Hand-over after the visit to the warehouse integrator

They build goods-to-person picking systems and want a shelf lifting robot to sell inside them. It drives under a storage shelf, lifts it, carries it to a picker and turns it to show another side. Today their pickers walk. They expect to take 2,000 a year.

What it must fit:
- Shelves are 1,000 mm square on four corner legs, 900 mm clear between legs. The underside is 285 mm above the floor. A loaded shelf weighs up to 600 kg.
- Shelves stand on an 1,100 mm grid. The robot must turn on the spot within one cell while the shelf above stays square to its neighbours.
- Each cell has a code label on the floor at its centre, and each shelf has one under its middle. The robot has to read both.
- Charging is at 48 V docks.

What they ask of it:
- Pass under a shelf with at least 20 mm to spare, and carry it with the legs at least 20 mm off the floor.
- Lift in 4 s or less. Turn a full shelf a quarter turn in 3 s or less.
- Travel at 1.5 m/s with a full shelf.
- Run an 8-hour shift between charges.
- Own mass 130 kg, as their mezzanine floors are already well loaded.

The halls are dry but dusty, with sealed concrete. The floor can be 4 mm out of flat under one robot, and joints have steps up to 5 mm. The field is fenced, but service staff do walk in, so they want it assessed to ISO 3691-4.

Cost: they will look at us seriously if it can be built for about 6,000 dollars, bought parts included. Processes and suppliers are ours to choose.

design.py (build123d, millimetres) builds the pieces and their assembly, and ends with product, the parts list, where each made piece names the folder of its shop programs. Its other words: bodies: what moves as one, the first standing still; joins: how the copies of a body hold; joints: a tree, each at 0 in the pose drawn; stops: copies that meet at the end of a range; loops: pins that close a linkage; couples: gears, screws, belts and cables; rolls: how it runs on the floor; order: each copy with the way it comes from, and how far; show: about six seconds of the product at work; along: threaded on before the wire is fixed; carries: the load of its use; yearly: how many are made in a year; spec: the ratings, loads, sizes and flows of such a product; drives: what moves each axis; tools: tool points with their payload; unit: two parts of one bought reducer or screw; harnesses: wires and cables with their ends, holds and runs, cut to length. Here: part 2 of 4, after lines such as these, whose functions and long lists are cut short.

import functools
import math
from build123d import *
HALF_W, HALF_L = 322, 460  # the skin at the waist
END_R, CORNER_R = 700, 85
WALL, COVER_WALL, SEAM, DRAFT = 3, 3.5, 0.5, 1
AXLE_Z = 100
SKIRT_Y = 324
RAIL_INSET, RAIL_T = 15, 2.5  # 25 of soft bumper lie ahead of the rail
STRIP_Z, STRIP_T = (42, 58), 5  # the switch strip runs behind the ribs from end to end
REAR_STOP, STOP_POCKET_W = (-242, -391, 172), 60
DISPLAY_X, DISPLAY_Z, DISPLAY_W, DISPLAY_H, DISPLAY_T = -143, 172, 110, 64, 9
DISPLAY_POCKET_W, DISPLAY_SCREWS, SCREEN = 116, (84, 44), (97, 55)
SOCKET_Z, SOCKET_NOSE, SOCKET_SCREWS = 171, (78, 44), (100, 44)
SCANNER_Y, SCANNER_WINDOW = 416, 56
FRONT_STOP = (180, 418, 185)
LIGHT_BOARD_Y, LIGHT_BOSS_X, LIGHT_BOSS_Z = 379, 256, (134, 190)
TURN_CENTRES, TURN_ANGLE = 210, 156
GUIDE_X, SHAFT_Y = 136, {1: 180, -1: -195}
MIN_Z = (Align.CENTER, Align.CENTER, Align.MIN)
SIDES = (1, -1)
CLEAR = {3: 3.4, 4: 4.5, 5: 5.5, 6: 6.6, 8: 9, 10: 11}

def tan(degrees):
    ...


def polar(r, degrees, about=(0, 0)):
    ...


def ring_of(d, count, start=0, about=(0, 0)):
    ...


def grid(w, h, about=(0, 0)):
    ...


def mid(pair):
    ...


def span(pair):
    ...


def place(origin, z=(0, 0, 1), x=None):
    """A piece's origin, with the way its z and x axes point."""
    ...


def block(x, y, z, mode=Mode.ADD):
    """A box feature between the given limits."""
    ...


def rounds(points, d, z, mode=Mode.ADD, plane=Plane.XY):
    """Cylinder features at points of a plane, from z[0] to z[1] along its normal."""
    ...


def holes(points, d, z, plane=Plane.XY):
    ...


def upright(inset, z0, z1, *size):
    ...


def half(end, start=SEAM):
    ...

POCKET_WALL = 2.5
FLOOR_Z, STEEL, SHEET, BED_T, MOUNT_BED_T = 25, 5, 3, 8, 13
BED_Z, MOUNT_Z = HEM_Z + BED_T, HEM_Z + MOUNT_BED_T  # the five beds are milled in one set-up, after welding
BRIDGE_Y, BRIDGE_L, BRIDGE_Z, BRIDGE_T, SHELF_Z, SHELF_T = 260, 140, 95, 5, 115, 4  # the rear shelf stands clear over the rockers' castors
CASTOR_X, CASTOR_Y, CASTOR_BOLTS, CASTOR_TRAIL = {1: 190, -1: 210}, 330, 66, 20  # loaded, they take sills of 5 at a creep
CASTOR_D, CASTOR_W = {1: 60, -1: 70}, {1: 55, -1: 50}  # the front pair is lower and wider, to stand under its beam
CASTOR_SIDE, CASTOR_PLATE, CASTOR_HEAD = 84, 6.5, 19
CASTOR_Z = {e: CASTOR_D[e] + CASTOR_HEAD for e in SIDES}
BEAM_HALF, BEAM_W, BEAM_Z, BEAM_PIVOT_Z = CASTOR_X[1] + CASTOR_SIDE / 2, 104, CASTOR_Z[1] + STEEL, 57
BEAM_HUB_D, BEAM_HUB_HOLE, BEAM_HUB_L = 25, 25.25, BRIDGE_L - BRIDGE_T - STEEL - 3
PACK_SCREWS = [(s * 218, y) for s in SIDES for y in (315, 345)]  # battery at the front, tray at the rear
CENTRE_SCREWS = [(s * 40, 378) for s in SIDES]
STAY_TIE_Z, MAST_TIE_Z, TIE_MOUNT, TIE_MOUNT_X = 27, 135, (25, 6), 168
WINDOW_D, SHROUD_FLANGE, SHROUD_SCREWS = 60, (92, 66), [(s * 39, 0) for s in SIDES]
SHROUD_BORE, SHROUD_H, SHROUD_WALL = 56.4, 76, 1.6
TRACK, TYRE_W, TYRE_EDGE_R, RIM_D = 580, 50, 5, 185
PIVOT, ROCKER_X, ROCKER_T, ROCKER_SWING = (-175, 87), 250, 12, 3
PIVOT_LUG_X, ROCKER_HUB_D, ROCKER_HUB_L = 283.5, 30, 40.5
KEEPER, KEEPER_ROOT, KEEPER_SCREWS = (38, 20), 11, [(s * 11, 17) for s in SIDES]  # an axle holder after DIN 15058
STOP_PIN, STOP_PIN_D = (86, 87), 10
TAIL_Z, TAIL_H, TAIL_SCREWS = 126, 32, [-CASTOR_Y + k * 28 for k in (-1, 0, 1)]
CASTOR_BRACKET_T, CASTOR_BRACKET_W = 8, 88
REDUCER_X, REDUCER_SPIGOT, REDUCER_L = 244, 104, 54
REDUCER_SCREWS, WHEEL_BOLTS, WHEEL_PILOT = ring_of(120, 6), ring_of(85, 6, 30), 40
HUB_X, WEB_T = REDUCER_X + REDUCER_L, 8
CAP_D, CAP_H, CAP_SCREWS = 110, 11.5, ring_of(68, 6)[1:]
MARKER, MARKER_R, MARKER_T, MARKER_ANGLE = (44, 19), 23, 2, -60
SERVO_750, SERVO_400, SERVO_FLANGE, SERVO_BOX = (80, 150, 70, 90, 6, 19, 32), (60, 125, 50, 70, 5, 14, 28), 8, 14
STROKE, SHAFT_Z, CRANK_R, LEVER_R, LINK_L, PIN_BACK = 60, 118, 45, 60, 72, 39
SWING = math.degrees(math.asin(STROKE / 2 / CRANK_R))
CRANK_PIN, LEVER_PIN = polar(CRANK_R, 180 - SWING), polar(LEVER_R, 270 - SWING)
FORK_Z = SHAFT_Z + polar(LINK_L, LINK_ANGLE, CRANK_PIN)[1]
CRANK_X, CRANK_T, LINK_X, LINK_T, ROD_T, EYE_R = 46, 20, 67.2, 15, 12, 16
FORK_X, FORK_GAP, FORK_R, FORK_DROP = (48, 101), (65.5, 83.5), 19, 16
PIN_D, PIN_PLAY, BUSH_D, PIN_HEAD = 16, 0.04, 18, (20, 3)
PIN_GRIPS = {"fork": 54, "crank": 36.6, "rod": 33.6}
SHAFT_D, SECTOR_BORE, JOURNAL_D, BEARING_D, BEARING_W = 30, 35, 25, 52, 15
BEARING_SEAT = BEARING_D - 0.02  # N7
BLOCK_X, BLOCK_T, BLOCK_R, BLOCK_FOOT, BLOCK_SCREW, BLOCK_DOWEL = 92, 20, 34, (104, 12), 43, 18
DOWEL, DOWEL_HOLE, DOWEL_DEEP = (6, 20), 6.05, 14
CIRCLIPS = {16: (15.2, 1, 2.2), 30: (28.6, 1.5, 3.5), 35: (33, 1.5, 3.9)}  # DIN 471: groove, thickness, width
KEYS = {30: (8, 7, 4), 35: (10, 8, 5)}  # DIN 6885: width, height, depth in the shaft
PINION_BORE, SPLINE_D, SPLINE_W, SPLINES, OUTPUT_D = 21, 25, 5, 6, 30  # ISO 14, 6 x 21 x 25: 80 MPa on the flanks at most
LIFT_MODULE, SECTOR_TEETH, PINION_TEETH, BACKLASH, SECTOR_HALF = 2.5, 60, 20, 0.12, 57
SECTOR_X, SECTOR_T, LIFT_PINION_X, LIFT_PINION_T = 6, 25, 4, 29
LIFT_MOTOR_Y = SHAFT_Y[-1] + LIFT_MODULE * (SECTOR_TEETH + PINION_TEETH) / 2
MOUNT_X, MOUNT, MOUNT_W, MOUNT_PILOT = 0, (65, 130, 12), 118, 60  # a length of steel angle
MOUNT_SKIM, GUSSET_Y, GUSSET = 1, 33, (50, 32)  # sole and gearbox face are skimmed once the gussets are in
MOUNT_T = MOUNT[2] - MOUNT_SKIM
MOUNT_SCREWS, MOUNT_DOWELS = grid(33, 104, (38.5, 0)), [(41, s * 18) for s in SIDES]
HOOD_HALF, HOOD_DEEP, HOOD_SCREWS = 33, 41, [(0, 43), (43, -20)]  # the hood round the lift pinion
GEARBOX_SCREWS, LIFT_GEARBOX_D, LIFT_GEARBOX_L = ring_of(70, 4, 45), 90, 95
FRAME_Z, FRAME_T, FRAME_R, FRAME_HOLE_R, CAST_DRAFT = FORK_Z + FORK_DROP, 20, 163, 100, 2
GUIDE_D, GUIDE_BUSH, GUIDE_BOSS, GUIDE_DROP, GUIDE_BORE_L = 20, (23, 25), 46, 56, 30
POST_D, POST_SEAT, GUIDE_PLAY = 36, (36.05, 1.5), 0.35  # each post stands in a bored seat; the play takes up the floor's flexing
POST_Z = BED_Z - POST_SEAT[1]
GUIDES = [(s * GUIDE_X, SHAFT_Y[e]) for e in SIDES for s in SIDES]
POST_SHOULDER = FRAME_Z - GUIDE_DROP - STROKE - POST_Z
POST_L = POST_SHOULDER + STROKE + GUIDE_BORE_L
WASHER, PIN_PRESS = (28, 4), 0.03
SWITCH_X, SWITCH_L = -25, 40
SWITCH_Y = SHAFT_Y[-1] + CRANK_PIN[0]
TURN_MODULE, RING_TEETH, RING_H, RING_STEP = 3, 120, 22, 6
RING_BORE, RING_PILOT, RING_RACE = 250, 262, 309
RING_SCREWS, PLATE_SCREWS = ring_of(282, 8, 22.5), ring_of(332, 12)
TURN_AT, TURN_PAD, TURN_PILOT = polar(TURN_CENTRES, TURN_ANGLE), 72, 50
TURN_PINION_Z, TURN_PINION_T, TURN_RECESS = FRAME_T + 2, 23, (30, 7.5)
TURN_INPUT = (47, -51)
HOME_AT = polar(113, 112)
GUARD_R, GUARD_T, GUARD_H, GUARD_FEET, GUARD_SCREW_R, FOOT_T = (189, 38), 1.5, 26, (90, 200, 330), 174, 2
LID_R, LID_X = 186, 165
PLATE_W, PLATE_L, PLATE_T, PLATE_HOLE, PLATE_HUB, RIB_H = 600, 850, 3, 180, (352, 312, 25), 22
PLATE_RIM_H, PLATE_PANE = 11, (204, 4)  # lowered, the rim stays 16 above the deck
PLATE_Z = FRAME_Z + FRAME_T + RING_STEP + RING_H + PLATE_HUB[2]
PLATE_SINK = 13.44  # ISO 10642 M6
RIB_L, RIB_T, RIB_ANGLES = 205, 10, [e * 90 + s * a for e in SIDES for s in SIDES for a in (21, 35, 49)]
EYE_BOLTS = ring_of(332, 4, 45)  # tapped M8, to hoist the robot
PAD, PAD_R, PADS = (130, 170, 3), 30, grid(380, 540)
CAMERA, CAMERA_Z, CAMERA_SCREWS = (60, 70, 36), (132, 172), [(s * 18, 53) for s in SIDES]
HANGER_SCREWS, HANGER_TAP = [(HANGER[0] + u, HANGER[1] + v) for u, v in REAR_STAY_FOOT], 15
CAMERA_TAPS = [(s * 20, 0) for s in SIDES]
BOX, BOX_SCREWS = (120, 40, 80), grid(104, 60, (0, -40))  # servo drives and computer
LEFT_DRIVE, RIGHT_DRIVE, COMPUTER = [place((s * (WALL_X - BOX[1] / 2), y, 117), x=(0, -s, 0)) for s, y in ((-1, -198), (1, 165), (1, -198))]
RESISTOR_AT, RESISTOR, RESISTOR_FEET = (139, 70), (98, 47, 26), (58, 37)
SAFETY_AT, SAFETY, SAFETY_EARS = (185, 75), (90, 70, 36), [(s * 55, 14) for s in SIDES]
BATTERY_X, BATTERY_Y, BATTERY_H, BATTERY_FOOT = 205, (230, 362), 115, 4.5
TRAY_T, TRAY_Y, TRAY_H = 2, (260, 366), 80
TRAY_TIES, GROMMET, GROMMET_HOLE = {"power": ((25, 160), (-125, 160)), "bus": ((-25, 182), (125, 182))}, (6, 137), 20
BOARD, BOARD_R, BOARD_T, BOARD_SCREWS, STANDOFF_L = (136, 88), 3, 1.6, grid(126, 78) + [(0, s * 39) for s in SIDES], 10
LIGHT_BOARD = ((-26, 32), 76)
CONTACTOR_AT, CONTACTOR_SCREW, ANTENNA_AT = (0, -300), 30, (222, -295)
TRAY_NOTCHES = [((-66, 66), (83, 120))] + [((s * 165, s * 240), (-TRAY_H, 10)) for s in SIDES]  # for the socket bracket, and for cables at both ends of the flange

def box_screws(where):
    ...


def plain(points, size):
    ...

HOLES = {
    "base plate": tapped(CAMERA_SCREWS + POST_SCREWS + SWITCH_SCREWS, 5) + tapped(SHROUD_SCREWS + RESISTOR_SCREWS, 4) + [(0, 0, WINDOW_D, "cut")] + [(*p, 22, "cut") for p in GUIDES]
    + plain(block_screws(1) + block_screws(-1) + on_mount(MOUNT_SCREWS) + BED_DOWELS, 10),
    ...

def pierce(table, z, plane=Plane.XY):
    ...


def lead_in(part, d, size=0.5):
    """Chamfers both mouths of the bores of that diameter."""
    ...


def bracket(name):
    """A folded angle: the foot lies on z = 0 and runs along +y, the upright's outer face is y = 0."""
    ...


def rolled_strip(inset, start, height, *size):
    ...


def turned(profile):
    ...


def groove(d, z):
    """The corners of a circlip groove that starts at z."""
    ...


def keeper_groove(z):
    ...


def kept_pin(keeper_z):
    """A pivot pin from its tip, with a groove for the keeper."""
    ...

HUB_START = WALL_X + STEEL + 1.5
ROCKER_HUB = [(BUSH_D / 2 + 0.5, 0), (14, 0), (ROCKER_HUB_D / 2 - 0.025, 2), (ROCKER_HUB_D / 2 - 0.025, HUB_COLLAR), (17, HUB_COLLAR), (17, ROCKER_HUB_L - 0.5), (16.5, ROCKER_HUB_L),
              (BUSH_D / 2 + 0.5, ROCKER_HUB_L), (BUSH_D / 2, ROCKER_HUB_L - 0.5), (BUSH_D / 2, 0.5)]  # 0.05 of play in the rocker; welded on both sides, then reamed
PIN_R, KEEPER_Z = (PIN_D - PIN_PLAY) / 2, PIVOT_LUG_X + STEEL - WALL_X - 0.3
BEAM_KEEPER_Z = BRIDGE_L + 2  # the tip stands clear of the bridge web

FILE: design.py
KEEPER_GROOVE, ROCKER_PIN, BEAM_PIN = keeper_groove(KEEPER_Z), kept_pin(KEEPER_Z), kept_pin(BEAM_KEEPER_Z)
POST_R = (GUIDE_D - GUIDE_PLAY) / 2
GUIDE_POST = [(0, 0), (POST_D / 2 - 0.5, 0), (POST_D / 2, 0.5), (POST_D / 2, POST_SHOULDER), (POST_R, POST_SHOULDER), (POST_R, POST_L - 2), (POST_R - 0.8, POST_L), (0, POST_L)]
POST_TAPS = ((10, 26), (6, 19))  # foot, top: thread and drilled depth
RIM_IN, RIM_OUT = (TRACK - TYRE_W) / 2 - HUB_X, (TRACK + TYRE_W) / 2 - HUB_X
WHEEL_HUB = [(WHEEL_PILOT / 2, 1), (WHEEL_PILOT / 2 + 1, 0), (82, 0), (84, -2), (85, RIM_IN), (RIM_D / 2, RIM_IN), (RIM_D / 2, RIM_OUT), (80, RIM_OUT + 4), (76, RIM_OUT + 4),
             (72, RIM_OUT), (CAP_D / 2 + 2, RIM_OUT - 2), (CAP_D / 2 + 1, WEB_T), (WHEEL_PILOT / 2, WEB_T)]


def make_rocker_hub():
    return turned(ROCKER_HUB)


def make_rocker_pin():
    return turned(ROCKER_PIN)


def make_beam_hub():
    """A length of tube, welded into both flanges of the beam and then reamed."""
    with BuildPart() as part:
        add(tube(BEAM_HUB_D, BUSH_D, BEAM_HUB_L))
        chamfer(part.edges().filter_by(GeomType.CIRCLE), 0.5)
    return part.part


def make_beam_pin():
    return turned(BEAM_PIN)


def make_pin_keeper():
    return flat(*KEEPER, 3, SHEET, plain(KEEPER_SCREWS, 5), (0, (KEEPER_ROOT + SEAM + KEEPER[1]) / 2))


def make_guide_post():
    with BuildPart() as part:
        add(turned(GUIDE_POST))
        holes([(0, 0)], POST_TAPS[0][0], (0, POST_TAPS[0][1]))
        holes([(0, 0)], POST_TAPS[1][0], (POST_L - POST_TAPS[1][1], POST_L))
    return part.part


def make_wheel_hub():
    with BuildPart() as part:
        add(turned(WHEEL_HUB))
        holes(WHEEL_BOLTS, CLEAR[8], (0, WEB_T))
        holes(CAP_SCREWS, 5, (0, WEB_T))
    return part.part


def make_tyre():
    with BuildPart() as part:
        rounds([(0, 0)], 2 * AXLE_Z, (RIM_IN, RIM_OUT))
        fillet(part.edges().filter_by(GeomType.CIRCLE), TYRE_EDGE_R)
        holes([(0, 0)], RIM_D, (RIM_IN, RIM_OUT))
    return part.part


def cap_body(wall=0):
    with BuildPart() as body:
        Cone(CAP_D / 2 - wall, CAP_D / 2 - wall - 1, CAP_H - wall, align=MIN_Z)
        fillet(body.edges().group_by(Axis.Z)[-1], 3.5 - wall)
        with Locations(*[(*p, POCKET_WALL - wall) for p in CAP_SCREWS]):
            Cone(5.5 + wall * 0.8, 6 + wall * 0.8, CAP_H, align=MIN_Z, mode=Mode.SUBTRACT)
        if not wall:
            with BuildSketch(Plane.XY.offset(CAP_H)):
                with Locations((MARKER_R, 0)):
                    SlotOverall(MARKER[0] + 0.6, MARKER[1] + 0.6)
            extrude(amount=-SEAM, mode=Mode.SUBTRACT)
    return body.part


def make_hub_cap():
    with BuildPart() as part:
        add(cap_body())
        add(cap_body(POCKET_WALL), mode=Mode.SUBTRACT)
        holes(CAP_SCREWS, CLEAR[5], (0, CAP_H))
    return part.part


def make_wheel_reflector():
    with BuildPart() as part:
        with BuildSketch():
            SlotOverall(*MARKER)
        extrude(amount=MARKER_T)
    return part.part


def lever_arm(a, ra, b, rb):
    """Two round ends and the tangents between them."""
    way = math.degrees(math.atan2(b[1] - a[1], b[0] - a[0]))
    side = math.degrees(math.acos((ra - rb) / math.dist(a, b)))
    with BuildSketch() as arm:
        with BuildLine():
            ThreePointArc(*[polar(ra, way + t, a) for t in (side, 180, -side)])
            Line(polar(ra, way - side, a), polar(rb, way - side, b))
            ThreePointArc(*[polar(rb, way + t, b) for t in (-side, 0, side)])
            Line(polar(rb, way + side, b), polar(ra, way + side, a))
        make_face()
    return arm.sketch


DRIVER_HOLES = [(p.Y, p.Z) for p in box_screws(COMPUTER) if p.Z > PIVOT[1]]  # the cases' upper screws are reached through the rocker


def make_rocker():
    root, tip = 4 - CASTOR_Y + CASTOR_BRACKET_W / 2, -CASTOR_Y - CASTOR_BRACKET_W / 2
    low, high = TAIL_Z - TAIL_H / 2, TAIL_Z + TAIL_H / 2
    with BuildPart() as part:
        with BuildSketch() as outline:
            add(lever_arm((0, AXLE_Z), 69, PIVOT, 28))
            add(lever_arm((0, AXLE_Z), 50, STOP_PIN, 15))
            Polygon(polar(28, 245, PIVOT), polar(38, 60, PIVOT), (root + 25, high), (tip, high), (tip, low), (root, low), align=None)
            fillet([v for v in outline.vertices() if v.X < root + 26], 8)
            with Locations((-102, 93)):
                Circle(22, mode=Mode.SUBTRACT)
        extrude(amount=ROCKER_T)
        holes([(0, AXLE_Z)], REDUCER_SPIGOT, (0, ROCKER_T))
        holes([(x, y + AXLE_Z) for x, y in REDUCER_SCREWS], CLEAR[6], (0, ROCKER_T))
        holes([PIVOT], ROCKER_HUB_D, (0, ROCKER_T))
        holes([STOP_PIN], STOP_PIN_D - PIN_PRESS, (0, ROCKER_T))
        holes(DRIVER_HOLES, CLEAR[8], (0, ROCKER_T))
        holes([(y, TAIL_Z) for y in TAIL_SCREWS], 8, (0, ROCKER_T))
    return part.part


# ---------------------------------------------------------------- lift
def keyed_bore(d, t, keys=1):
    w, h, sunk = KEYS[d]
    top = d / 2 - sunk + h + 0.3
    holes([(0, 0)], d, (0, t))
    block((-top if keys == 2 else 0, top), (-w / 2, w / 2), (0, t), Mode.SUBTRACT)  # DIN 6885


def key_seat(d, z, length):
    """A key seat with round ends."""
    with BuildPart() as seat:
        with BuildSketch(Plane((d / 2 - KEYS[d][2], 0, z), x_dir=(0, 0, 1), z_dir=(1, 0, 0))):
            SlotOverall(length, KEYS[d][0])
        extrude(amount=KEYS[d][1])
    return seat.part


def parallel_key(d, z, length):
    w, h, sunk = KEYS[d]
    with BuildPart() as part:
        block((d / 2 - sunk, d / 2 - sunk + h), (-w / 2, w / 2), (z - length / 2, z + length / 2))
    return part.part


SHAFT_END = BLOCK_X + BEARING_W
SHAFT_KEYS = [(SHAFT_D, s * (CRANK_X + CRANK_T / 2), CRANK_T) for s in SIDES] + [(SECTOR_BORE, SECTOR_X + SECTOR_T / 2, SECTOR_T)]  # shaft, place, length
OPPOSITE_KEYS = SHAFT_KEYS[::2]  # the bell crank (230 Nm) and the sector (280 Nm) have two keys each
SEAT_R, SECTOR_SEAT_R = (SHAFT_D - 0.02) / 2, (SECTOR_BORE - 0.02) / 2
SHAFT_HALF = [(SECTOR_SEAT_R, CRANK_X - 0.5), (SECTOR_SEAT_R - 0.5, CRANK_X), (SEAT_R, CRANK_X), *[(min(r, SEAT_R), z) for r, z in groove(SHAFT_D, CRANK_X + CRANK_T)], (SEAT_R, BLOCK_X - 0.5),
              (SEAT_R - 0.5, BLOCK_X), (JOURNAL_D / 2 + 0.005, BLOCK_X), (JOURNAL_D / 2 + 0.005, SHAFT_END - 1), (JOURNAL_D / 2 - 1, SHAFT_END), (0, SHAFT_END)]  # journals k5
SECTOR_GROOVES = (SECTOR_X - 1.6, SECTOR_X + SECTOR_T)
LIFT_SHAFT = [(r, -z) for r, z in reversed(SHAFT_HALF)] + [(min(r, SECTOR_SEAT_R), z) for start in SECTOR_GROOVES for r, z in groove(SECTOR_BORE, start)] + SHAFT_HALF


def make_lift_shaft():
    with BuildPart() as part:
        add(turned(LIFT_SHAFT))
        for keys, turn in ((SHAFT_KEYS, 0), (OPPOSITE_KEYS, 180)):
            for d, z, length in keys:
                add(key_seat(d, z, length + KEYS[d][0]), rotation=(0, 0, turn), mode=Mode.SUBTRACT)
    return part.part


CRANK_EYES, CRANK_HUB_R = [(-CRANK_R, 0), (0, -LEVER_R)], 27


def crank(eyes):
    with BuildPart() as part:
        with BuildSketch() as outline:
            for eye in eyes:
                add(lever_arm((0, 0), CRANK_HUB_R, eye, EYE_R))
            if len(eyes) > 1:
                fillet(outline.vertices().sort_by_distance((-22, -22))[0], 10)
        extrude(amount=CRANK_T)
        keyed_bore(SHAFT_D, CRANK_T, len(eyes))
        holes(eyes, PIN_D, (0, CRANK_T))
    return part.part


def make_crank():
    return crank(CRANK_EYES[:1])


def make_bell_crank():
    return crank(CRANK_EYES)


def eyed_bar(name, width, t, drop=0):
    eyes = [h[:2] for h in HOLES[name]]
    with BuildPart() as part:
        with BuildSketch() as outline:
            with Locations(*eyes):
                Circle(EYE_R)
            with Locations((0, -drop)):
                Rectangle(eyes[1][0], width, align=(Align.MIN, Align.CENTER))
            fillet([v for v in outline.vertices() if abs(v.Y) > 1], 10)
        extrude(amount=t)
        pierce(HOLES[name], (0, t))
        lead_in(part, BUSH_D)
    return part.part


def make_link():
    return eyed_bar("link", 22, LINK_T)


def make_tie_rod():
    return eyed_bar("tie rod", 16, ROD_T, 5)  # passes under the front crank pin


@functools.cache
def gear_outline(module, teeth):
    """Involute teeth of 20 degrees, one of them centred on +x."""
    pitch, pressure = module * teeth / 2, math.radians(20)
    base, tip, root = pitch * math.cos(pressure), pitch + module, pitch - 1.25 * module

    def half_angle(r):
        roll = math.acos(base / max(r, base))
        return math.degrees((math.pi * module / 2 - BACKLASH) / (2 * pitch) + math.tan(pressure) - pressure - math.tan(roll) + roll)

    start = max(base + 0.1 * module, pitch - module * 0.85)
    flank = [(r, half_angle(r)) for r in (start, (start + tip) / 2, tip)]
    foot = (root, half_angle(start) + math.degrees(0.1 * module / root))
    edges = []
    for k in range(teeth):
        at, step = 360 * k / teeth, 360 / teeth
        up, down = [polar(r, at - a) for r, a in [foot] + flank], [polar(r, at + a) for r, a in reversed([foot] + flank)]
        edges += [Edge.make_line(*up[:2]), Edge.make_three_point_arc(*up[1:]), Edge.make_line(up[3], down[0]), Edge.make_three_point_arc(*down[:3]),
                  Edge.make_line(*down[2:]), Edge.make_line(down[3], polar(root, at + step - foot[1]))]
    return Face(Wire(edges))


SECTOR_HUB_R = 31


def sector_outline(r):
    with BuildSketch() as fan:
        with BuildLine():
            ThreePointArc(*[polar(r, a) for a in (-SECTOR_HALF, 0, SECTOR_HALF)])
            Polyline(polar(r, SECTOR_HALF), polar(66, SECTOR_HALF), polar(SECTOR_HUB_R, 119))
            ThreePointArc(*[polar(SECTOR_HUB_R, a) for a in (119, 180, -119)])
            Polyline(polar(SECTOR_HUB_R, -119), polar(66, -SECTOR_HALF), polar(r, -SECTOR_HALF))
        make_face()
    return fan.sketch


def make_lift_sector():
    with BuildPart() as part:
        with BuildSketch():
            add(gear_outline(LIFT_MODULE, SECTOR_TEETH))
            add(sector_outline(LIFT_MODULE * SECTOR_TEETH), mode=Mode.INTERSECT)
        extrude(amount=SECTOR_T)
        keyed_bore(SECTOR_BORE, SECTOR_T, 2)
    return part.part


def spline(across, play=0):
    with BuildSketch() as section:
        Circle((PINION_BORE - play) / 2)
        for k in range(SPLINES // 2):
            Rectangle(across, SPLINE_W - play, rotation=360 * k / SPLINES)
    return section.sketch


def pinion(module, t, recess=None):
    with BuildPart() as part:
        with BuildSketch():
            add(gear_outline(module, PINION_TEETH))
        extrude(amount=t)
        extrude(spline(SPLINE_D + 0.2), amount=t, mode=Mode.SUBTRACT)
        if recess:
            holes([(0, 0)], recess[0], (t - recess[1], t))
    return part.part


def make_lift_pinion():
    return pinion(LIFT_MODULE, LIFT_PINION_T)


def make_turn_pinion():
    return pinion(TURN_MODULE, TURN_PINION_T, TURN_RECESS)


def make_bearing_block():
    drop = SHAFT_Z - BED_Z
    with BuildPart() as part:
        with BuildSketch() as outline:
            Circle(BLOCK_R)
            Rectangle(2 * BLOCK_R - 14, drop, align=(Align.CENTER, Align.MAX))
            with Locations((0, -drop)):
                Rectangle(*BLOCK_FOOT, align=(Align.CENTER, Align.MIN))
            fillet([v for v in outline.vertices() if abs(abs(v.X) - BLOCK_R + 7) < 0.01], 8.5)
        extrude(amount=BLOCK_T)
        holes([(0, 0)], BEARING_SEAT, (BLOCK_T - BEARING_W, BLOCK_T))
        chamfer([e for e in part.edges().filter_by(GeomType.CIRCLE).group_by(Axis.Z)[-1] if e.is_closed], 0.5)
        holes([(0, 0)], BEARING_D - 6, (0, BLOCK_T))
        holes([(s * BLOCK_SCREW, BLOCK_T / 2) for s in SIDES], CLEAR[8], (drop - BLOCK_FOOT[1], drop), Plane.XZ)
        holes([(s * BLOCK_DOWEL, BLOCK_T / 2) for s in SIDES], DOWEL_HOLE, (drop - DOWEL_DEEP, drop), Plane.XZ)
    return part.part


def make_motor_mount():
    foot, height, t = MOUNT
    axis, top = SHAFT_Z - MOUNT_Z, height - MOUNT_SKIM
    with BuildPart() as part:
        with BuildSketch(Plane.XZ):
            Polygon((0, 0), (foot, 0), (foot, MOUNT_T), (t, MOUNT_T), (t, top), (0, top), align=None)
        extrude(amount=MOUNT_W / 2, both=True)
        holes([(0, axis)], LIFT_GEARBOX_D + 1, (MOUNT_T, t), Plane.YZ)
        holes([(0, axis)], MOUNT_PILOT, (0, t), Plane.YZ)  # H7
        holes([(u, v + axis) for u, v in GEARBOX_SCREWS], CLEAR[6], (0, t), Plane.YZ)
        holes(MOUNT_SCREWS, CLEAR[8], (0, MOUNT_T))
        holes(MOUNT_DOWELS, DOWEL_HOLE, (0, MOUNT_T))
        holes([(-u, v + axis) for u, v in HOOD_SCREWS], 4, (0, t), Plane.YZ)
    return part.part


def make_mount_gusset():
    length, height = GUSSET
    with BuildPart() as part:
        with BuildSketch():
            Polygon((4, 0), (length, 0), (length, 6), (8, height), (0, height), (0, 4), align=None)
        extrude(amount=STEEL)
    return part.part


def hood_body(wall=POCKET_WALL):
    with BuildPart() as body:
        with BuildSketch():
            with Locations((HOOD_HALF + wall, 0)):
                RectangleRounded(3 * HOOD_HALF + 2 * wall, 2 * (HOOD_HALF + wall), 6 + wall, align=(Align.MAX, Align.CENTER))
        extrude(amount=HOOD_DEEP + wall, taper=DRAFT)
    return body.part


def make_pinion_hood():
    """Its flange lies on the motor mount; it is open only toward the sector, on -x."""
    with BuildPart() as part:
        add(hood_body())
        add(flat(76, 86, 8, POCKET_WALL, plain(HOOD_SCREWS, 4), (12, 7)))
        add(hood_body(0), mode=Mode.SUBTRACT)
        with Locations((SHAFT_Y[-1] - LIFT_MOTOR_Y, 0, 0)):
            clear = LIFT_MODULE * (SECTOR_TEETH + 2) / 2 + 4
            Cone(clear, clear - HOOD_DEEP * tan(DRAFT), HOOD_DEEP, align=MIN_Z, mode=Mode.SUBTRACT)
        block((-3 * HOOD_HALF, -HOOD_HALF - 4), (-MOUNT_W, MOUNT_W), (0, 2 * HOOD_DEEP), Mode.SUBTRACT)
    return part.part


def make_end_washer():
    return tube(WASHER[0], CLEAR[6], WASHER[1])


FORK_Y = {e: SHAFT_Y[e] - PIN_BACK for e in SIDES}
FORK_SLOTS = {1: ((FORK_Y[1] - 26, FORK_Y[1] + 26), 3), -1: ((FORK_Y[-1] - 26, FORK_Y[-1] + 20), FRAME_T + 1)}  # from, to along y; how high
GUARD_SCREWS = [polar(GUARD_SCREW_R, a) for a in GUARD_FEET]
TURN_SCREWS = [(TURN_AT[0] + u, TURN_AT[1] + v) for u, v in GEARBOX_SCREWS]
PAD_DROP, PILOT_DEEP, COUNTERBORE = 2, 3, (10, 6)
FIXTURE_HOLES, FIXTURE_WELL = ring_of(292, 4, 45), (14, 8)
GATE_X = TURN_AT[0] - TURN_PAD / 2 + 1.5  # milled flat where the casting is gated


def frame_outline():
    with BuildSketch() as outline:
        Circle(FRAME_R)
        for x, y in GUIDES:
            SlotCenterPoint((0.75 * x, 0.75 * y), (x, y), GUIDE_BOSS + 2)
        with Locations(*[(s * mid(FORK_X), FORK_Y[-1] + 8) for s in SIDES]):
            Rectangle(span(FORK_X) - 2, 120, align=(Align.CENTER, Align.MIN))
        with Locations((TURN_AT[0] + 25, TURN_AT[1])):
            Rectangle(TURN_PAD + 50, TURN_PAD)
        for a in GUARD_FEET:
            SlotCenterPoint(polar(FRAME_R - 5, a), polar(GUARD_SCREW_R + 4, a), 28)
        with Locations((SECTOR_X + SECTOR_T / 2, -136)):
            Rectangle(SECTOR_T + 10, 40, align=(Align.CENTER, Align.MAX), mode=Mode.SUBTRACT)  # the sector swings up here
        sharp = [v for v in outline.vertices() if abs(Vector.dot(*[e.tangent_at(v.center()) for e in outline.edges() if e.distance_to(v) < 1e-4])) < 0.99]
        fillet(sharp, 4)
    return outline.sketch

def frame_casting(stock=0):
    """The frame as it leaves the die, parted at z = 0; stock lies on the faces that are machined."""
    top = FRAME_T + stock
    with BuildPart() as part:
        extrude(frame_outline(), amount=top, taper=CAST_DRAFT)
        Cone(FRAME_HOLE_R, FRAME_HOLE_R + top * tan(CAST_DRAFT), top, align=MIN_Z, mode=Mode.SUBTRACT)
        with BuildSketch(Plane.XY.reverse()):
            with Locations(*[(x, -y) for x, y in GUIDES]):
                Circle(GUIDE_BOSS / 2)
        extrude(amount=GUIDE_DROP + stock, taper=CAST_DRAFT)
        with BuildSketch(Plane.XY.reverse()):
            with Locations((TURN_AT[0], -TURN_AT[1])):
                RectangleRounded(TURN_PAD - 4, TURN_PAD - 4, 4)
        extrude(amount=PAD_DROP + stock, taper=CAST_DRAFT)
        for end in SIDES:
            for side in SIDES:
                add(Location((side * mid(FORK_X), FORK_Y[end], 0)) * fork_lug(top))
    return part.part


@functools.cache
def fork_lug(top):
    low, lean = FORK_DROP + FORK_R, tan(CAST_DRAFT)

    def drafted(half_width):
        right = [(half_width - low * lean, -low), (half_width, 0), (half_width - top * lean, top)]
        return right + [(-u, z) for u, z in reversed(right)]

    with BuildPart() as lug:
        with BuildSketch(Plane.YZ) as side:
            Polygon(*[(u, min(z, FRAME_T - 1)) if z <= 0 else (math.copysign(FORK_R - (FRAME_T - 1) * lean, u), FRAME_T - 1) for u, z in drafted(FORK_R)], align=None)
            fillet([v for v in side.vertices() if abs(v.Y) > 1], FORK_R - 3)
        extrude(amount=span(FORK_X), both=True)
        with BuildSketch(Plane.XZ):
            Polygon(*drafted(span(FORK_X) / 2), align=None)
        extrude(amount=2 * FORK_R, both=True, mode=Mode.INTERSECT)
    return lug.part


def make_lift_frame():
    with BuildPart() as part:
        add(frame_casting())
        holes([(0, 0)], RING_PILOT, (FRAME_T - PILOT_DEEP, FRAME_T))
        holes(GUIDES, GUIDE_BUSH[0], (-GUIDE_DROP, GUIDE_BUSH[1] - GUIDE_DROP))  # H7
        holes(GUIDES, GUIDE_D + 1, (-GUIDE_DROP, 0))
        holes(GUIDES, WASHER[0] + 4, (GUIDE_BORE_L - GUIDE_DROP, FRAME_T))
        holes([TURN_AT], TURN_PILOT, (-PAD_DROP, FRAME_T))  # H7
        holes(TURN_SCREWS, CLEAR[5], (-PAD_DROP, FRAME_T))
        holes(TURN_SCREWS, COUNTERBORE[0], (FRAME_T - COUNTERBORE[1], FRAME_T))
        holes(RING_SCREWS, 8, (-5.5, FRAME_T))
        block((-HALF_W, GATE_X), (0, HALF_W), (-PAD_DROP, FRAME_T), Mode.SUBTRACT)
        holes([HOME_AT], 8, (0, FRAME_T))
        holes(FIXTURE_HOLES, FIXTURE_WELL[0], (FRAME_T - FIXTURE_WELL[1], FRAME_T))
        with Locations(*[(*p, FRAME_T - FIXTURE_WELL[1]) for p in FIXTURE_HOLES]):
            CounterSinkHole(CLEAR[6] / 2, FIXTURE_WELL[0] / 2, counter_sink_angle=118)
        holes(GUARD_SCREWS, 5, (0, FRAME_T))
        holes(HANGER_SCREWS, 5, (0, HANGER_TAP))
        for end, (y, top) in FORK_SLOTS.items():
            with BuildSketch(Plane.XY.offset(top)):
                with Locations(*[(s * mid(FORK_GAP), mid(y)) for s in SIDES]):
                    SlotCenterToCenter(span(y), span(FORK_GAP), rotation=90)
            extrude(amount=-2 * GUIDE_DROP, mode=Mode.SUBTRACT)
            holes([(FORK_Y[end], -FORK_DROP)], PIN_D, (-FORK_X[1], FORK_X[1]), Plane.YZ)
    return part.part


# ---------------------------------------------------------------- turntable
def make_gear_guard():
    with BuildPart() as part:
        with BuildSketch():
            add(lever_arm((0, 0), GUARD_R[0] + GUARD_T, (TURN_CENTRES, 0), GUARD_R[1] + GUARD_T))
            add(lever_arm((0, 0), GUARD_R[0], (TURN_CENTRES, 0), GUARD_R[1]), mode=Mode.SUBTRACT)
        extrude(amount=GUARD_H)
    return part.part


def make_guard_lid():
    """It shuts the guard over the pinion and both sides of the mesh."""
    with BuildPart() as part:
        with BuildSketch():
            add(lever_arm((0, 0), GUARD_R[0], (TURN_CENTRES, 0), GUARD_R[1]))
            Circle(LID_R, mode=Mode.SUBTRACT)
            with Locations((LID_X, 0)):
                Rectangle(END_R, END_R, align=(Align.MAX, Align.CENTER), mode=Mode.SUBTRACT)
        extrude(amount=GUARD_T)
    return part.part


def flat(w, h, r, t, table=(), at=(0, 0)):
    with BuildPart() as part:
        with BuildSketch():
            with Locations(at):
                RectangleRounded(w, h, r)
        extrude(amount=t)
        pierce(table, (0, t))
    return part.part


def make_guard_foot():
    return flat(28, 20, 2, FOOT_T, plain([(0, 0)], 5), (5, 0))


def make_lift_plate():
    with BuildPart() as part:
        add(upright(0, 0, PLATE_T, PLATE_W / 2, PLATE_L / 2))
        holes([(0, 0)], PLATE_HOLE, (0, PLATE_T))
        holes(PLATE_SCREWS, 15, (0, PLATE_T))
        holes(EYE_BOLTS, 21, (0, PLATE_T))
    return part.part


def disc(d, t):
    with BuildPart() as part:
        rounds([(0, 0)], d, (0, t))
    return part.part


def make_plate_window():
    return disc(*PLATE_PANE)


def make_plate_rim():
    return rolled_strip(0, 0, PLATE_RIM_H, PLATE_W / 2, PLATE_L / 2)


def make_plate_hub():
    with BuildPart() as part:
        add(tube(*PLATE_HUB))
        holes(EYE_BOLTS, 8, (0, PLATE_HUB[2]))
        with Locations(*[(*p, PLATE_HUB[2]) for p in PLATE_SCREWS]):
            CounterSinkHole(CLEAR[6] / 2, PLATE_SINK / 2, counter_sink_angle=90)
    return part.part


def make_plate_rib():
    with BuildPart() as part:
        with BuildSketch():
            Polygon((0, -RIB_H), (20, -RIB_H), (RIB_L, -6), (RIB_L, 0), (0, 0), align=None)
        extrude(amount=RIB_T)
    return part.part


FLAG_H = 33


def make_home_flag():
    with BuildPart() as part:
        block((-8, 8), (-FLAG_H, 0), (0, BED_T))
    return part.part


def make_plate_pad():
    return flat(PAD[0], PAD[1], PAD_R, PAD[2])


# ---------------------------------------------------------------- trays and boards
def make_board_tray():
    with BuildPart() as part:
        add(bracket("board tray"))
        for x, y in TRAY_NOTCHES:
            block(x, y, (0, TRAY_H), Mode.SUBTRACT)
    return part.part


SCANNER_SCREWS = grid(36, 20, (0, SCANNER_Y + 4))


def make_scanner_plate():
    return flat(100, 72, 6, SHEET, plain(CENTRE_SCREWS, 5) + plain(SCANNER_SCREWS, 4), (0, 404))


def shroud_body(wall=SHROUD_WALL):
    r = SHROUD_BORE / 2 + wall
    with BuildPart() as body:
        Cone(r + SHROUD_H * tan(DRAFT), r, SHROUD_H, align=MIN_Z)
    return body.part


def make_camera_shroud():
    """A matt tube from the floor camera's nose to the base plate: no dust reaches the camera from inside, and no pane mirrors its LEDs."""
    with BuildPart() as part:
        add(shroud_body())
        add(flat(*SHROUD_FLANGE, 20, POCKET_WALL, plain(SHROUD_SCREWS, 4)))
        add(shroud_body(0), mode=Mode.SUBTRACT)
    return part.part


def make_control_board():
    return flat(*BOARD, BOARD_R, BOARD_T, [(*p, 3.2) for p in BOARD_SCREWS])


LOOP_PADS, FUSE_PEGS = ((-56, 10), (-56, 28)), [(x, -27) for x in (11, -8, -21)]


def make_power_board():
    return flat(*BOARD, BOARD_R, BOARD_T, [(*p, d) for points, d in ((BOARD_SCREWS, 3.2), (LOOP_PADS, 4.4), (FUSE_PEGS, 2.4)) for p in points])


LIGHT_SCREWS = [(0, z - mid(LIGHT_BOSS_Z)) for z in LIGHT_BOSS_Z]


def make_light_board():
    return flat(span(LIGHT_BOARD[0]), LIGHT_BOARD[1], BOARD_R, BOARD_T, [(*p, 3.2) for p in LIGHT_SCREWS], (mid(LIGHT_BOARD[0]), 0))


# ---------------------------------------------------------------- standard parts
def tube(outside, bore, length):
    with BuildPart() as part:
        rounds([(0, 0)], outside, (0, length))
        holes([(0, 0)], bore, (0, length))
    return part.part


def screw(kind, d, length):
    """ISO 4762 cap, ISO 7380 button, ISO 10642 countersunk or pan-head tapping screw."""
    r = d / 2
    head_r, top = {"cap": ({4: 3.5, 5: 4.25, 6: 5, 8: 6.5}.get(d), d), "button": (0.95 * d if d < 6 else 0.875 * d, 0.55 * d), "flat": (1.12 * d, 0), "tapping": (0.95 * d, 0.8 * d)}[kind]
    head = {"cap": [(r, 0), (head_r, 0), (head_r, 0.9 * d), (head_r - 0.1 * d, top)], "flat": [(r, r - head_r), (head_r, 0)]}.get(
        kind, [(r, 0), (head_r, 0), (head_r, 0.2 * top), (0.8 * head_r, 0.7 * top), (0.45 * head_r, top)])
    with BuildPart() as part:
        add(turned([(0, -length), (0.8 * r, -length), (r, 0.2 * r - length), *head, (0, top)]))
        with BuildSketch(Plane.XY.offset(top)):
            RegularPolygon((0.46 if kind == "cap" else 0.36) * d, 6)
        extrude(amount=-0.35 * d, mode=Mode.SUBTRACT)
    return part.part


def dowel(d, length):
    return turned([(0, 0), (0.4 * d, 0), (d / 2, d / 10), (d / 2, length - d / 10), (0.4 * d, length), (0, length)])


def nut(d, flats, height):
    with BuildPart() as part:
        with BuildSketch():
            RegularPolygon(flats / 2, 6, major_radius=False)
            Circle(d / 2, mode=Mode.SUBTRACT)
        extrude(amount=height)
    return part.part


def circlip(d):
    root, t, width = CIRCLIPS[d]
    with BuildPart() as part:
        add(tube(root + 2 * width, root, t))
        block((0, d), (-1, 1), (0, t), Mode.SUBTRACT)
    return part.part


def make_flanged_bush():
    return turned([(PIN_D / 2, -11), (BUSH_D / 2, -11), (BUSH_D / 2, 0), (12, 0), (12, 1), (PIN_D / 2, 1)])


def make_tie_mount():
    side, height = TIE_MOUNT
    with BuildPart() as part:
        add(flat(side, side, 2, 1.5))
        block((-5, 5), (-4, 4), (0, height))
        block((-3, 3), (-4, 4), (1.5, height - 1.5), Mode.SUBTRACT)
    return part.part


def make_grommet():
    r = GROMMET_HOLE / 2
    return turned([(7, -2), (r + 3, -2), (r + 3, 0), (r, 0), (r, TRAY_T), (r + 1, TRAY_T), (r - 0.5, TRAY_T + 3), (7, TRAY_T + 3)])


# ---------------------------------------------------------------- bought units
def servo(size):
    """Flange face on z = 0, shaft along +z, cable box on +y."""
    side, length, pilot, circle, thread, shaft, _ = size
    with BuildPart() as part:
        with BuildSketch():
            RectangleRounded(side, side, 5)
        extrude(amount=-length)
        with BuildSketch(Plane.XY.offset(-SERVO_FLANGE)):
            with Locations(*ring_of(circle + 14, 4, 45)):
                RectangleRounded(2 * thread + 11, 2 * thread + 11, thread)
        extrude(amount=-length, mode=Mode.SUBTRACT)
        rounds([(0, 0)], pilot - 0.03, (0, 3))
        block((-15, 15), (0, side / 2 + SERVO_BOX), (4 - length, 36 - length))
        holes(ring_of(circle, 4, 45), CLEAR[thread], (-SERVO_FLANGE, 0))
        holes([(0, 0)], shaft + 0.1, (-70.1, 3))
        holes([(0, 0)], side / 2 + 0.6, (-60.1, -14.9))
    return part.part


def rotor(size):
    with BuildPart() as part:
        rounds([(0, 0)], size[5], (-70, size[6]))
        chamfer(part.edges().group_by(Axis.Z)[-1], 0.8)
        rounds([(0, 0)], size[0] / 2, (-60, -15))
    return part.part


INPUT_D, COLLAR_D, COLLAR_Z = 30, 42, (17, 29)
CLAMP_SCREW, CLAMP_SEAT = (14.5, mid(COLLAR_Z)), 5


def motor_seat(size, deep, plane=Plane.XY):
    """Centring recess, tapped holes and the bore for the clamping hub, in a gearbox's input face."""
    holes([(0, 0)], size[2], (0, 3.5), plane)
    holes(ring_of(size[3], 4, 45), size[4], (0, 15), plane)
    holes([(0, 0)], size[5] + 2, (0, 5), plane)
    holes([(0, 0)], INPUT_D + 0.1, (4.9, deep + 0.1), plane)
    holes([(0, 0)], COLLAR_D + 1, (COLLAR_Z[0] - SEAM, COLLAR_Z[1] + SEAM), plane)
    holes([CLAMP_SCREW], 7.6, (-70, 0), Plane(plane.location * Plane.XZ.location))  # for the clamp screw's key


def input_hub(size, deep):
    with BuildPart() as part:
        rounds([(0, 0)], INPUT_D, (5, deep))
        rounds([(0, 0)], COLLAR_D, COLLAR_Z)
        holes([(0, 0)], size[5], (5, size[6] + 1))
        block((0, COLLAR_D), (-0.75, 0.75), (5, COLLAR_Z[1]), Mode.SUBTRACT)
        holes([CLAMP_SCREW], 7.6, (-COLLAR_D, -CLAMP_SEAT), Plane.XZ)
        holes([CLAMP_SCREW], CLEAR[4], (-CLAMP_SEAT, 0), Plane.XZ)
        holes([CLAMP_SCREW], 4, (0, COLLAR_D), Plane.XZ)
    return part.part


def make_wheel_reducer():
    flange = ROCKER_X + ROCKER_T - REDUCER_X
    with BuildPart() as part:
        rounds([(0, 0)], REDUCER_SPIGOT - 0.04, (0, flange))
        chamfer(part.edges().group_by(Axis.Z)[0], 0.8)
        rounds([(0, 0)], 136, (flange, flange + 10))
        rounds([(0, 0)], 66, (flange, 44))
        rounds([(0, 0)], 72, (34, 40))
        motor_seat(SERVO_750, 44)
        holes(REDUCER_SCREWS, 6, (flange, flange + 10))
    return part.part


def make_reducer_output():
    with BuildPart() as part:
        rounds([(0, 0)], 100, (28.5, REDUCER_L))
        rounds([(0, 0)], WHEEL_PILOT - 0.04, (REDUCER_L, REDUCER_L + 5))
        holes([(0, 0)], 66.1, (28, 44.1))
        holes([(0, 0)], 72.1, (33.9, 40.1))
        holes(WHEEL_BOLTS, 8, (REDUCER_L - 16, REDUCER_L))
    return part.part


def make_lift_gearbox():
    """Input face on z = 0."""
    with BuildPart() as part:
        with BuildSketch():
            RectangleRounded(62, 62, 5)
        extrude(amount=22)
        rounds([(0, 0)], LIFT_GEARBOX_D, (22, LIFT_GEARBOX_L))
        rounds([(0, 0)], MOUNT_PILOT - 0.03, (LIFT_GEARBOX_L, LIFT_GEARBOX_L + 3))
        motor_seat(SERVO_400, LIFT_GEARBOX_L - 36)
        output_room(Plane.XY.offset(LIFT_GEARBOX_L), 6)
    return part.part


TURN_INPUT_PLANE = Plane((TURN_INPUT[0], 0, TURN_INPUT[1]), x_dir=(0, 1, 0), z_dir=(-1, 0, 0))


def make_turn_gearbox():
    """Output face on z = 0, input toward +x."""
    with BuildPart() as part:
        with BuildSketch():
            RectangleRounded(62, 62, 5)
        extrude(amount=TURN_INPUT[1] - 31)
        with BuildSketch(TURN_INPUT_PLANE):
            RectangleRounded(60, 60, 5)
        extrude(amount=TURN_INPUT[0])
        rounds([(0, 0)], TURN_PILOT - 0.03, (0, 5))
        motor_seat(SERVO_400, TURN_INPUT[0] + 5, TURN_INPUT_PLANE)
        output_room(Plane.XY, 5)
    return part.part


def output_room(face, thread):
    holes([(0, 0)], OUTPUT_D + 0.1, (-36, 6), face)
    holes([(0, 0)], 40.1, (-25.1, -9.9), face)
    holes(GEARBOX_SCREWS, thread, (-13, 0), face)


def output_shaft(shoulder, length):
    """A gearbox's output with its spline and tapped end; z = 0 is the gearbox's mounting face."""
    with BuildPart() as part:
        rounds([(0, 0)], SPLINE_D, (shoulder, shoulder + length - 0.3))
        chamfer(part.edges().group_by(Axis.Z)[-1], 1)
        extrude(spline(OUTPUT_D, 0.02), amount=shoulder + length, mode=Mode.INTERSECT)
        rounds([(0, 0)], OUTPUT_D, (-35.9, shoulder))
        rounds([(0, 0)], 40, (-25, -10))
        holes([(0, 0)], 6, (shoulder + length - 16, shoulder + length))
    return part.part


def make_ring_inner():
    with BuildPart() as part:
        rounds([(0, 0)], RING_RACE, (0, RING_H))
        rounds([(0, 0)], RING_PILOT - 0.06, (0.5 - PILOT_DEEP, 0))
        rounds([(0, 0)], RING_RACE + 6, (11, 17))  # the row of balls
        holes([(0, 0)], RING_BORE, (-PILOT_DEEP, RING_H))
        holes(RING_SCREWS, CLEAR[8], (0, RING_H))
        holes(RING_SCREWS, 14, (RING_H - 8, RING_H))
    return part.part


def make_ring_gear():
    with BuildPart() as part:
        with BuildSketch(Plane.XY.offset(RING_STEP)):
            add(gear_outline(TURN_MODULE, RING_TEETH))
        extrude(amount=RING_H)
        holes([(0, 0)], RING_RACE + 0.2, (0, 2 * RING_H))
        holes([(0, 0)], RING_RACE + 6.2, (10.95, 17.05))
        holes(PLATE_SCREWS, 6, (0, 2 * RING_H))
    return part.part


def make_castor_plate():
    with BuildPart() as part:
        with BuildSketch():
            RectangleRounded(CASTOR_SIDE, CASTOR_SIDE, 9)
        extrude(amount=-CASTOR_PLATE)
        rounds([(0, 0)], 70, (-11, 0))
        holes(grid(CASTOR_BOLTS, CASTOR_BOLTS), CLEAR[6], (-CASTOR_PLATE, 0))
        holes([(0, 0)], 30.1, (-11, -1.9))
        holes([(0, 0)], 44.1, (-8.05, -1.9))
    return part.part


def make_castor_fork(end):
    axle = (-CASTOR_TRAIL, CASTOR_D[end] / 2 - CASTOR_Z[end])
    with BuildPart() as part:
        rounds([(0, 0)], 44, (-8, -2))
        rounds([(0, 0)], 30, (-15, -8))
        rounds([(0, 0)], 68, (-17, -11.05))
        with BuildSketch(Plane.YZ):
            Polygon((-30, -16), (axle[0] - 13, axle[1]), (axle[0] + 10, axle[1] - 8), (26, -16), align=None)
            with Locations(axle):
                Circle(14)
        extrude(amount=6, both=True)
        holes([axle], 12.1, (-6, 6), Plane.YZ)
    return part.part


def make_castor_wheels(end):
    half_w = CASTOR_W[end] / 2
    with BuildPart() as part:
        for side in SIDES:
            rounds([(0, 0)], CASTOR_D[end], (side * 6.2, side * half_w), plane=Plane.YZ)
        fillet(part.edges().filter_by(GeomType.CIRCLE), 3)
        rounds([(0, 0)], 12, (-half_w - 1, half_w + 1), plane=Plane.YZ)
    return part.part


def make_camera():
    """Looks along +z, through a ring of LEDs."""
    w, d, h = CAMERA
    with BuildPart() as part:
        with BuildSketch():
            RectangleRounded(w, d, 5)
        extrude(amount=h / 2, both=True)
        block((0, w / 2 + 1), (-6, 6), (-3, 3))  # USB socket
        rounds([(0, 0)], 56, (h / 2, h / 2 + 12))
        holes([(0, 0)], 50, (h / 2 + 3, h / 2 + 12))
        rounds([(0, 0)], 18, (h / 2, h / 2 + 9))
        rounds(ring_of(36, 10), 5, (h / 2, h / 2 + 6))
        for side in SIDES:
            holes(CAMERA_TAPS, 4, (side * d / 2, side * (d / 2 - 8)), Plane.XZ)
    return part.part


def make_camera_glass():
    with BuildPart() as part:
        rounds([(0, 0)], 50, (CAMERA[2] / 2 + 10, CAMERA[2] / 2 + 12))
    return part.part


DRIVE_SOCKETS = {"supply": (-45, 8), "bus in": (-45, -10), "bus out": (-15, -10), "inputs": (-15, 8), "motor A": (15, 8), "encoder A": (15, -10), "motor B": (45, 8), "encoder B": (45, -10)}
SOCKET_H = 3
CHOPPER_SOCKET = (BOX[0] / 2 + SOCKET_H, 8, -55)


def finned_box():
    """A case whose base (+y) is screwed to the side wall."""
    w, t, h = BOX
    with BuildPart() as part:
        block((-w / 2, w / 2), (-t / 2, t / 2), (-h, 0))
        fillet(part.edges().filter_by(Axis.Y), 3)
        for k in range(8):
            block((-w / 2, w / 2), (-t / 2, 5 - t / 2), (6 + 8 * k - h, 11 + 8 * k - h), Mode.SUBTRACT)
        holes(BOX_SCREWS, 4, (-t / 2, 10 - t / 2), Plane.XZ)
    return part.part


def make_servo_drive():
    with BuildPart() as part:
        add(finned_box())
        for u, v in DRIVE_SOCKETS.values():
            block((u - 11, u + 11), (v - 5, v + 5), (0, SOCKET_H))
        with Locations(CHOPPER_SOCKET):
            Box(SOCKET_H, 8, 13, align=(Align.MAX, Align.CENTER, Align.CENTER))
    return part.part


def make_brake_resistor():
    length, width, height = RESISTOR
    with BuildPart() as part:
        block((-length / 2, length / 2), (-13, 13), (0, height))
        chamfer(part.edges().filter_by(Axis.X).group_by(Axis.Z)[-1], 5)
        add(flat(length, width, 2, SHEET, plain(grid(*RESISTOR_FEET), 4)))
    return part.part


SAFETY_SOCKETS = {"link": (5, SAFETY[1] / 2 + SOCKET_H, 10), "front": (25, SAFETY[1] / 2 + SOCKET_H, 27)}


def make_safety_controller():
    """Its back lies on z = 0, its sockets face +y."""
    with BuildPart() as part:
        add(flat(*SAFETY[:2], 4, SAFETY[2]))
        add(flat(SAFETY[0] + 34, 16, 4, SHEET, plain(SAFETY_EARS, 4), (0, SAFETY_EARS[0][1])))
        with Locations(*SAFETY_SOCKETS.values()):
            Box(30, SOCKET_H, 11, align=(Align.CENTER, Align.MAX, Align.CENTER))
    return part.part


USB_Z, AERIAL_SOCKET = (-10, -30), (50, -9)


def make_computer():
    with BuildPart() as part:
        add(finned_box())
        block((39, 51), (3, 13), (0, SOCKET_H))  # supply and bus
        rounds([AERIAL_SOCKET], 6, (0, SOCKET_H))
        for z in USB_Z:
            block((-BOX[0] / 2 - 1, 0), (-6, 6), (z - 3, z + 3))
    return part.part


BATTERY_POWER, BATTERY_SIGNAL = [(s * (BATTERY_X + SOCKET_H), 338, 175) for s in SIDES]


def make_battery():
    with BuildPart() as part:
        block((-BATTERY_X, BATTERY_X), BATTERY_Y, (1, BATTERY_H))
        fillet(part.edges().filter_by(Axis.Z), 6)
        chamfer(part.edges().group_by(Axis.Z)[-1], 2)
        block((-228, 228), (305, 355), (0, BATTERY_FOOT))
        holes(PACK_SCREWS, CLEAR[5], (0, BATTERY_FOOT))
        for side in SIDES:
            block((side * 110, side * 150), (250, 335), (BATTERY_H - 5, BATTERY_H), Mode.SUBTRACT)  # grips
        with Locations(Vector(BATTERY_POWER) - (0, 0, BRIDGE_Z)):
            Box(SOCKET_H, 14, 25, align=(Align.MAX, Align.CENTER, Align.CENTER))
        with Locations(Vector(BATTERY_SIGNAL) - (0, 0, BRIDGE_Z)):
            Box(SOCKET_H, 12, 12, align=(Align.MIN, Align.CENTER, Align.CENTER))
    return part.part


CONTACTOR_H, CONTACTOR_STUDS, LUG_T = 44, [(0, s * 10) for s in SIDES], 1


def make_contactor():
    with BuildPart() as part:
        with BuildSketch():
            SlotCenterToCenter(2 * CONTACTOR_SCREW, 14)
        extrude(amount=BOARD_T)
        rounds([(0, 0)], 42, (0, CONTACTOR_H))
        rounds(CONTACTOR_STUDS, 5, (CONTACTOR_H, CONTACTOR_H + 10))
        holes([(s * CONTACTOR_SCREW, 0) for s in SIDES], CLEAR[3], (0, BOARD_T))
    return part.part


def make_antenna():
    return turned([(0, -6), (1.5, -6), (1.5, 0), (7, 0), (7, 16), (4.5, 22), (3.5, 83), (0, 85)])


def make_proximity_switch():
    """Sensing face on z = 0."""
    with BuildPart() as part:
        rounds([(0, 0)], 8, (-SWITCH_L, 0))
    return part.part


def make_scanner():
    with BuildPart() as part:
        with BuildSketch():
            RectangleRounded(50, 50, 5)
        extrude(amount=27)
        with Locations((0, 0, 27)):
            Cone(22, 20, 5, align=MIN_Z)
            Cone(20, 17, 29, align=MIN_Z)
        holes([(x, y - SCANNER_Y) for x, y in SCANNER_SCREWS], 4, (0, 8))
    return part.part


def make_charge_socket():
    """Flange face on z = 0, contacts toward +z."""
    with BuildPart() as part:
        with BuildSketch():
            RectangleRounded(SOCKET_SCREWS[0] + 14, SOCKET_SCREWS[1] + 14, 5)
        extrude(amount=-9)
        with BuildSketch(Plane.XY.offset(-24)):
            RectangleRounded(*SOCKET_NOSE, 6)
        extrude(amount=34)
        holes(grid(*SOCKET_SCREWS), 4, (-9, 0))
    return part.part


def make_charge_contact():
    with BuildPart() as part:
        with BuildSketch(Plane.XY.offset(10)) as outline:
            Polygon((9, -17), (21, -17), (36, 0), (21, 17), (9, 17), align=None)
            fillet(outline.vertices(), 3)
            with Locations((16, 0)):
                SlotOverall(20, 5, rotation=90, mode=Mode.SUBTRACT)
            with Locations((26, 0)):
                Circle(2.5, mode=Mode.SUBTRACT)
        extrude(amount=4)
    return part.part


def make_display():
    with BuildPart() as part:
        add(flat(DISPLAY_W, DISPLAY_H, 3, DISPLAY_T))
        block((-SCREEN[0] / 2, SCREEN[0] / 2), (-SCREEN[1] / 2, SCREEN[1] / 2), (DISPLAY_T - 1.5, DISPLAY_T), Mode.SUBTRACT)
        block((-8, 8), (2, 10), (-5, 0))
        holes(grid(*DISPLAY_SCREWS), 3, (0, 6.5))
    return part.part


def make_display_glass():
    with BuildPart() as part:
        block((-SCREEN[0] / 2, SCREEN[0] / 2), (-SCREEN[1] / 2, SCREEN[1] / 2), (DISPLAY_T - 1.5, DISPLAY_T - 0.3))
    return part.part


STOP_DEEP, BUTTON_DEEP = 30, 24


def make_stop_body():
    """The panel's face is z = 0."""
    return turned([(0, -STOP_DEEP), (10, -STOP_DEEP), (10, -13), (11, -13), (11, 0), (20, 0), (20, 3), (17, 9), (0, 9)])


def make_stop_head():
    with BuildPart() as part:
        rounds([(0, 0)], 30, (13, 26))
        fillet(part.edges().group_by(Axis.Z)[-1], 7)
        rounds([(0, 0)], 18, (9, 13))
    return part.part


def panel_unit(face):
    return turned([(0, -BUTTON_DEEP), (7, -BUTTON_DEEP), (7, -14), (8, -14), (8, 0), (9.5, 0), *face])


def make_push_button():
    return panel_unit([(9.5, 2), (7.5, 3), (7.5, 7), (6, 8.5), (0, 8.5)])


def make_main_switch():
    with BuildPart() as part:
        add(panel_unit([(9.5, 3), (8, 4), (0, 4)]))
        block((-2, 2), (-7.5, 7.5), (4, 12))
    return part.part


def make_sounder():
    with BuildPart() as part:
        add(panel_unit([(9.5, 4), (8, 6), (0, 6)]))
        holes(ring_of(9, 6) + [(0, 0)], 2, (3, 6))
    return part.part


def make_switch_strip():
    with BuildPart() as part:
        add(upright(RAIL_INSET - STRIP_T, *STRIP_Z))
        add(upright(RAIL_INSET, *STRIP_Z), mode=Mode.SUBTRACT)
        add(half(1, SKIRT_Y + 2), mode=Mode.INTERSECT)
    return part.part


# ---------------------------------------------------------------- where the pieces sit
UP, DOWN, ALONG_X = (0, 0, 1), (0, 0, -1), (1, 0, 0)
ENDS = {1: Location(), -1: Rot(0, 0, 180)}


def at(points, z, way=UP):
    return [place((*p, z), way) for p in points]


def sideways(x, y, z, turn=0):
    """A piece drawn in side view: its z runs along +x."""
    return place((x, y, z), ALONG_X) * Rot(0, 0, turn)


def inner_face(side, x, t):
    """Where such a piece starts, if it lies from x to x + t on that side."""
    return x if side > 0 else -x - t


def outward(side, x, y=0, z=AXLE_Z):
    return place((side * x, y, z), (side, 0, 0), (0, side, 0))


def on(where, points, z, way=UP):
    return [where * p for p in at(points, z, way)]


def motor_screws(where, size):
    return on(where, ring_of(size[3], 4, 45), -SERVO_FLANGE, DOWN)


def from_shaft(end, offset):
    return (SHAFT_Y[end] + offset[0], SHAFT_Z + offset[1])


CORNERS = [(e, s) for e in SIDES for s in SIDES]  # front right, front left, rear right, rear left
WHEELS = [outward(s, HUB_X) * Rot(0, 0, 180 - MARKER_ANGLE) for s in SIDES]
REDUCERS = [outward(s, REDUCER_X) for s in SIDES]
MOUNT_AT = place((MOUNT_X, LIFT_MOTOR_Y, MOUNT_Z), x=(-1, 0, 0))
LIFT_OUTPUT = sideways(MOUNT_X - MOUNT_T, LIFT_MOTOR_Y, SHAFT_Z)
LIFT_INPUT = LIFT_OUTPUT * Pos(0, 0, -LIFT_GEARBOX_L)
HOOD = sideways(MOUNT_X, LIFT_MOTOR_Y, SHAFT_Z)
LIFT_MESH = Rot(0, 0, 180 / PINION_TEETH + SWING * SECTOR_TEETH / PINION_TEETH)
LIFT_SHOULDER = LIFT_PINION_X - MOUNT_X + MOUNT_T
TURN_OUTPUT = Location((*TURN_AT, FRAME_Z - PAD_DROP))
TURN_MOTOR = TURN_OUTPUT * TURN_INPUT_PLANE.location
TURN_MESH = Rot(0, 0, TURN_ANGLE + 180 + 180 / PINION_TEETH)
TURN_SHOULDER = PAD_DROP + TURN_PINION_Z
RING_Z = FRAME_Z + FRAME_T
WASHERS = at(GUIDES, POST_Z + POST_L) + [LIFT_OUTPUT * Pos(0, 0, LIFT_SHOULDER + LIFT_PINION_T), TURN_OUTPUT * Pos(0, 0, TURN_SHOULDER + TURN_PINION_T - TURN_RECESS[1])]
ROD_X = CRANK_X - 1.2 - ROD_T
PINS = {"fork": [outward(-s, -FORK_X[1] - SEAM, FORK_Y[e], FORK_Z) for e, s in CORNERS],
        "crank": [outward(-s, -CRANK_X - PIN_GRIPS["crank"], *from_shaft(e, CRANK_PIN)) for e, s in CORNERS],
        "rod": [outward(1, CRANK_X + CRANK_T - PIN_GRIPS["rod"], *from_shaft(e, LEVER_PIN)) for e in SIDES]}
BUSHES = ([outward(-s, -LINK_X, *p) for e, s in CORNERS for p in (from_shaft(e, CRANK_PIN), (FORK_Y[e], FORK_Z))] + [outward(1, ROD_X + ROD_T, *from_shaft(e, LEVER_PIN)) for e in SIDES]
          + [p for s in SIDES for p in (outward(-s, -HUB_START, *PIVOT), outward(s, HUB_START + ROCKER_HUB_L, *PIVOT))]
          + [place((0, CASTOR_Y + e * BEAM_HUB_L / 2, BEAM_PIVOT_Z), (0, e, 0)) for e in SIDES])
SHAFTS = {e: sideways(0, SHAFT_Y[e], SHAFT_Z, -SWING) for e in SIDES}
BEARINGS = [outward(s, BLOCK_X, SHAFT_Y[e], SHAFT_Z) for e, s in CORNERS]
CAMERAS = [place((0, 0, CAMERA_Z[0]), DOWN), place((0, 0, CAMERA_Z[1]))]
SWITCH_FACE = -CRANK_X + 5
SWITCHES = [outward(-1, -SWITCH_FACE, SWITCH_Y, SHAFT_Z + k * STROKE / 2) for k in SIDES] + [place((*HOME_AT, PLATE_Z - FLAG_H - 1.5))]
STOPS = [place(FRONT_STOP, (0, 1, 0)), place(REAR_STOP, (0, -1, 0))]
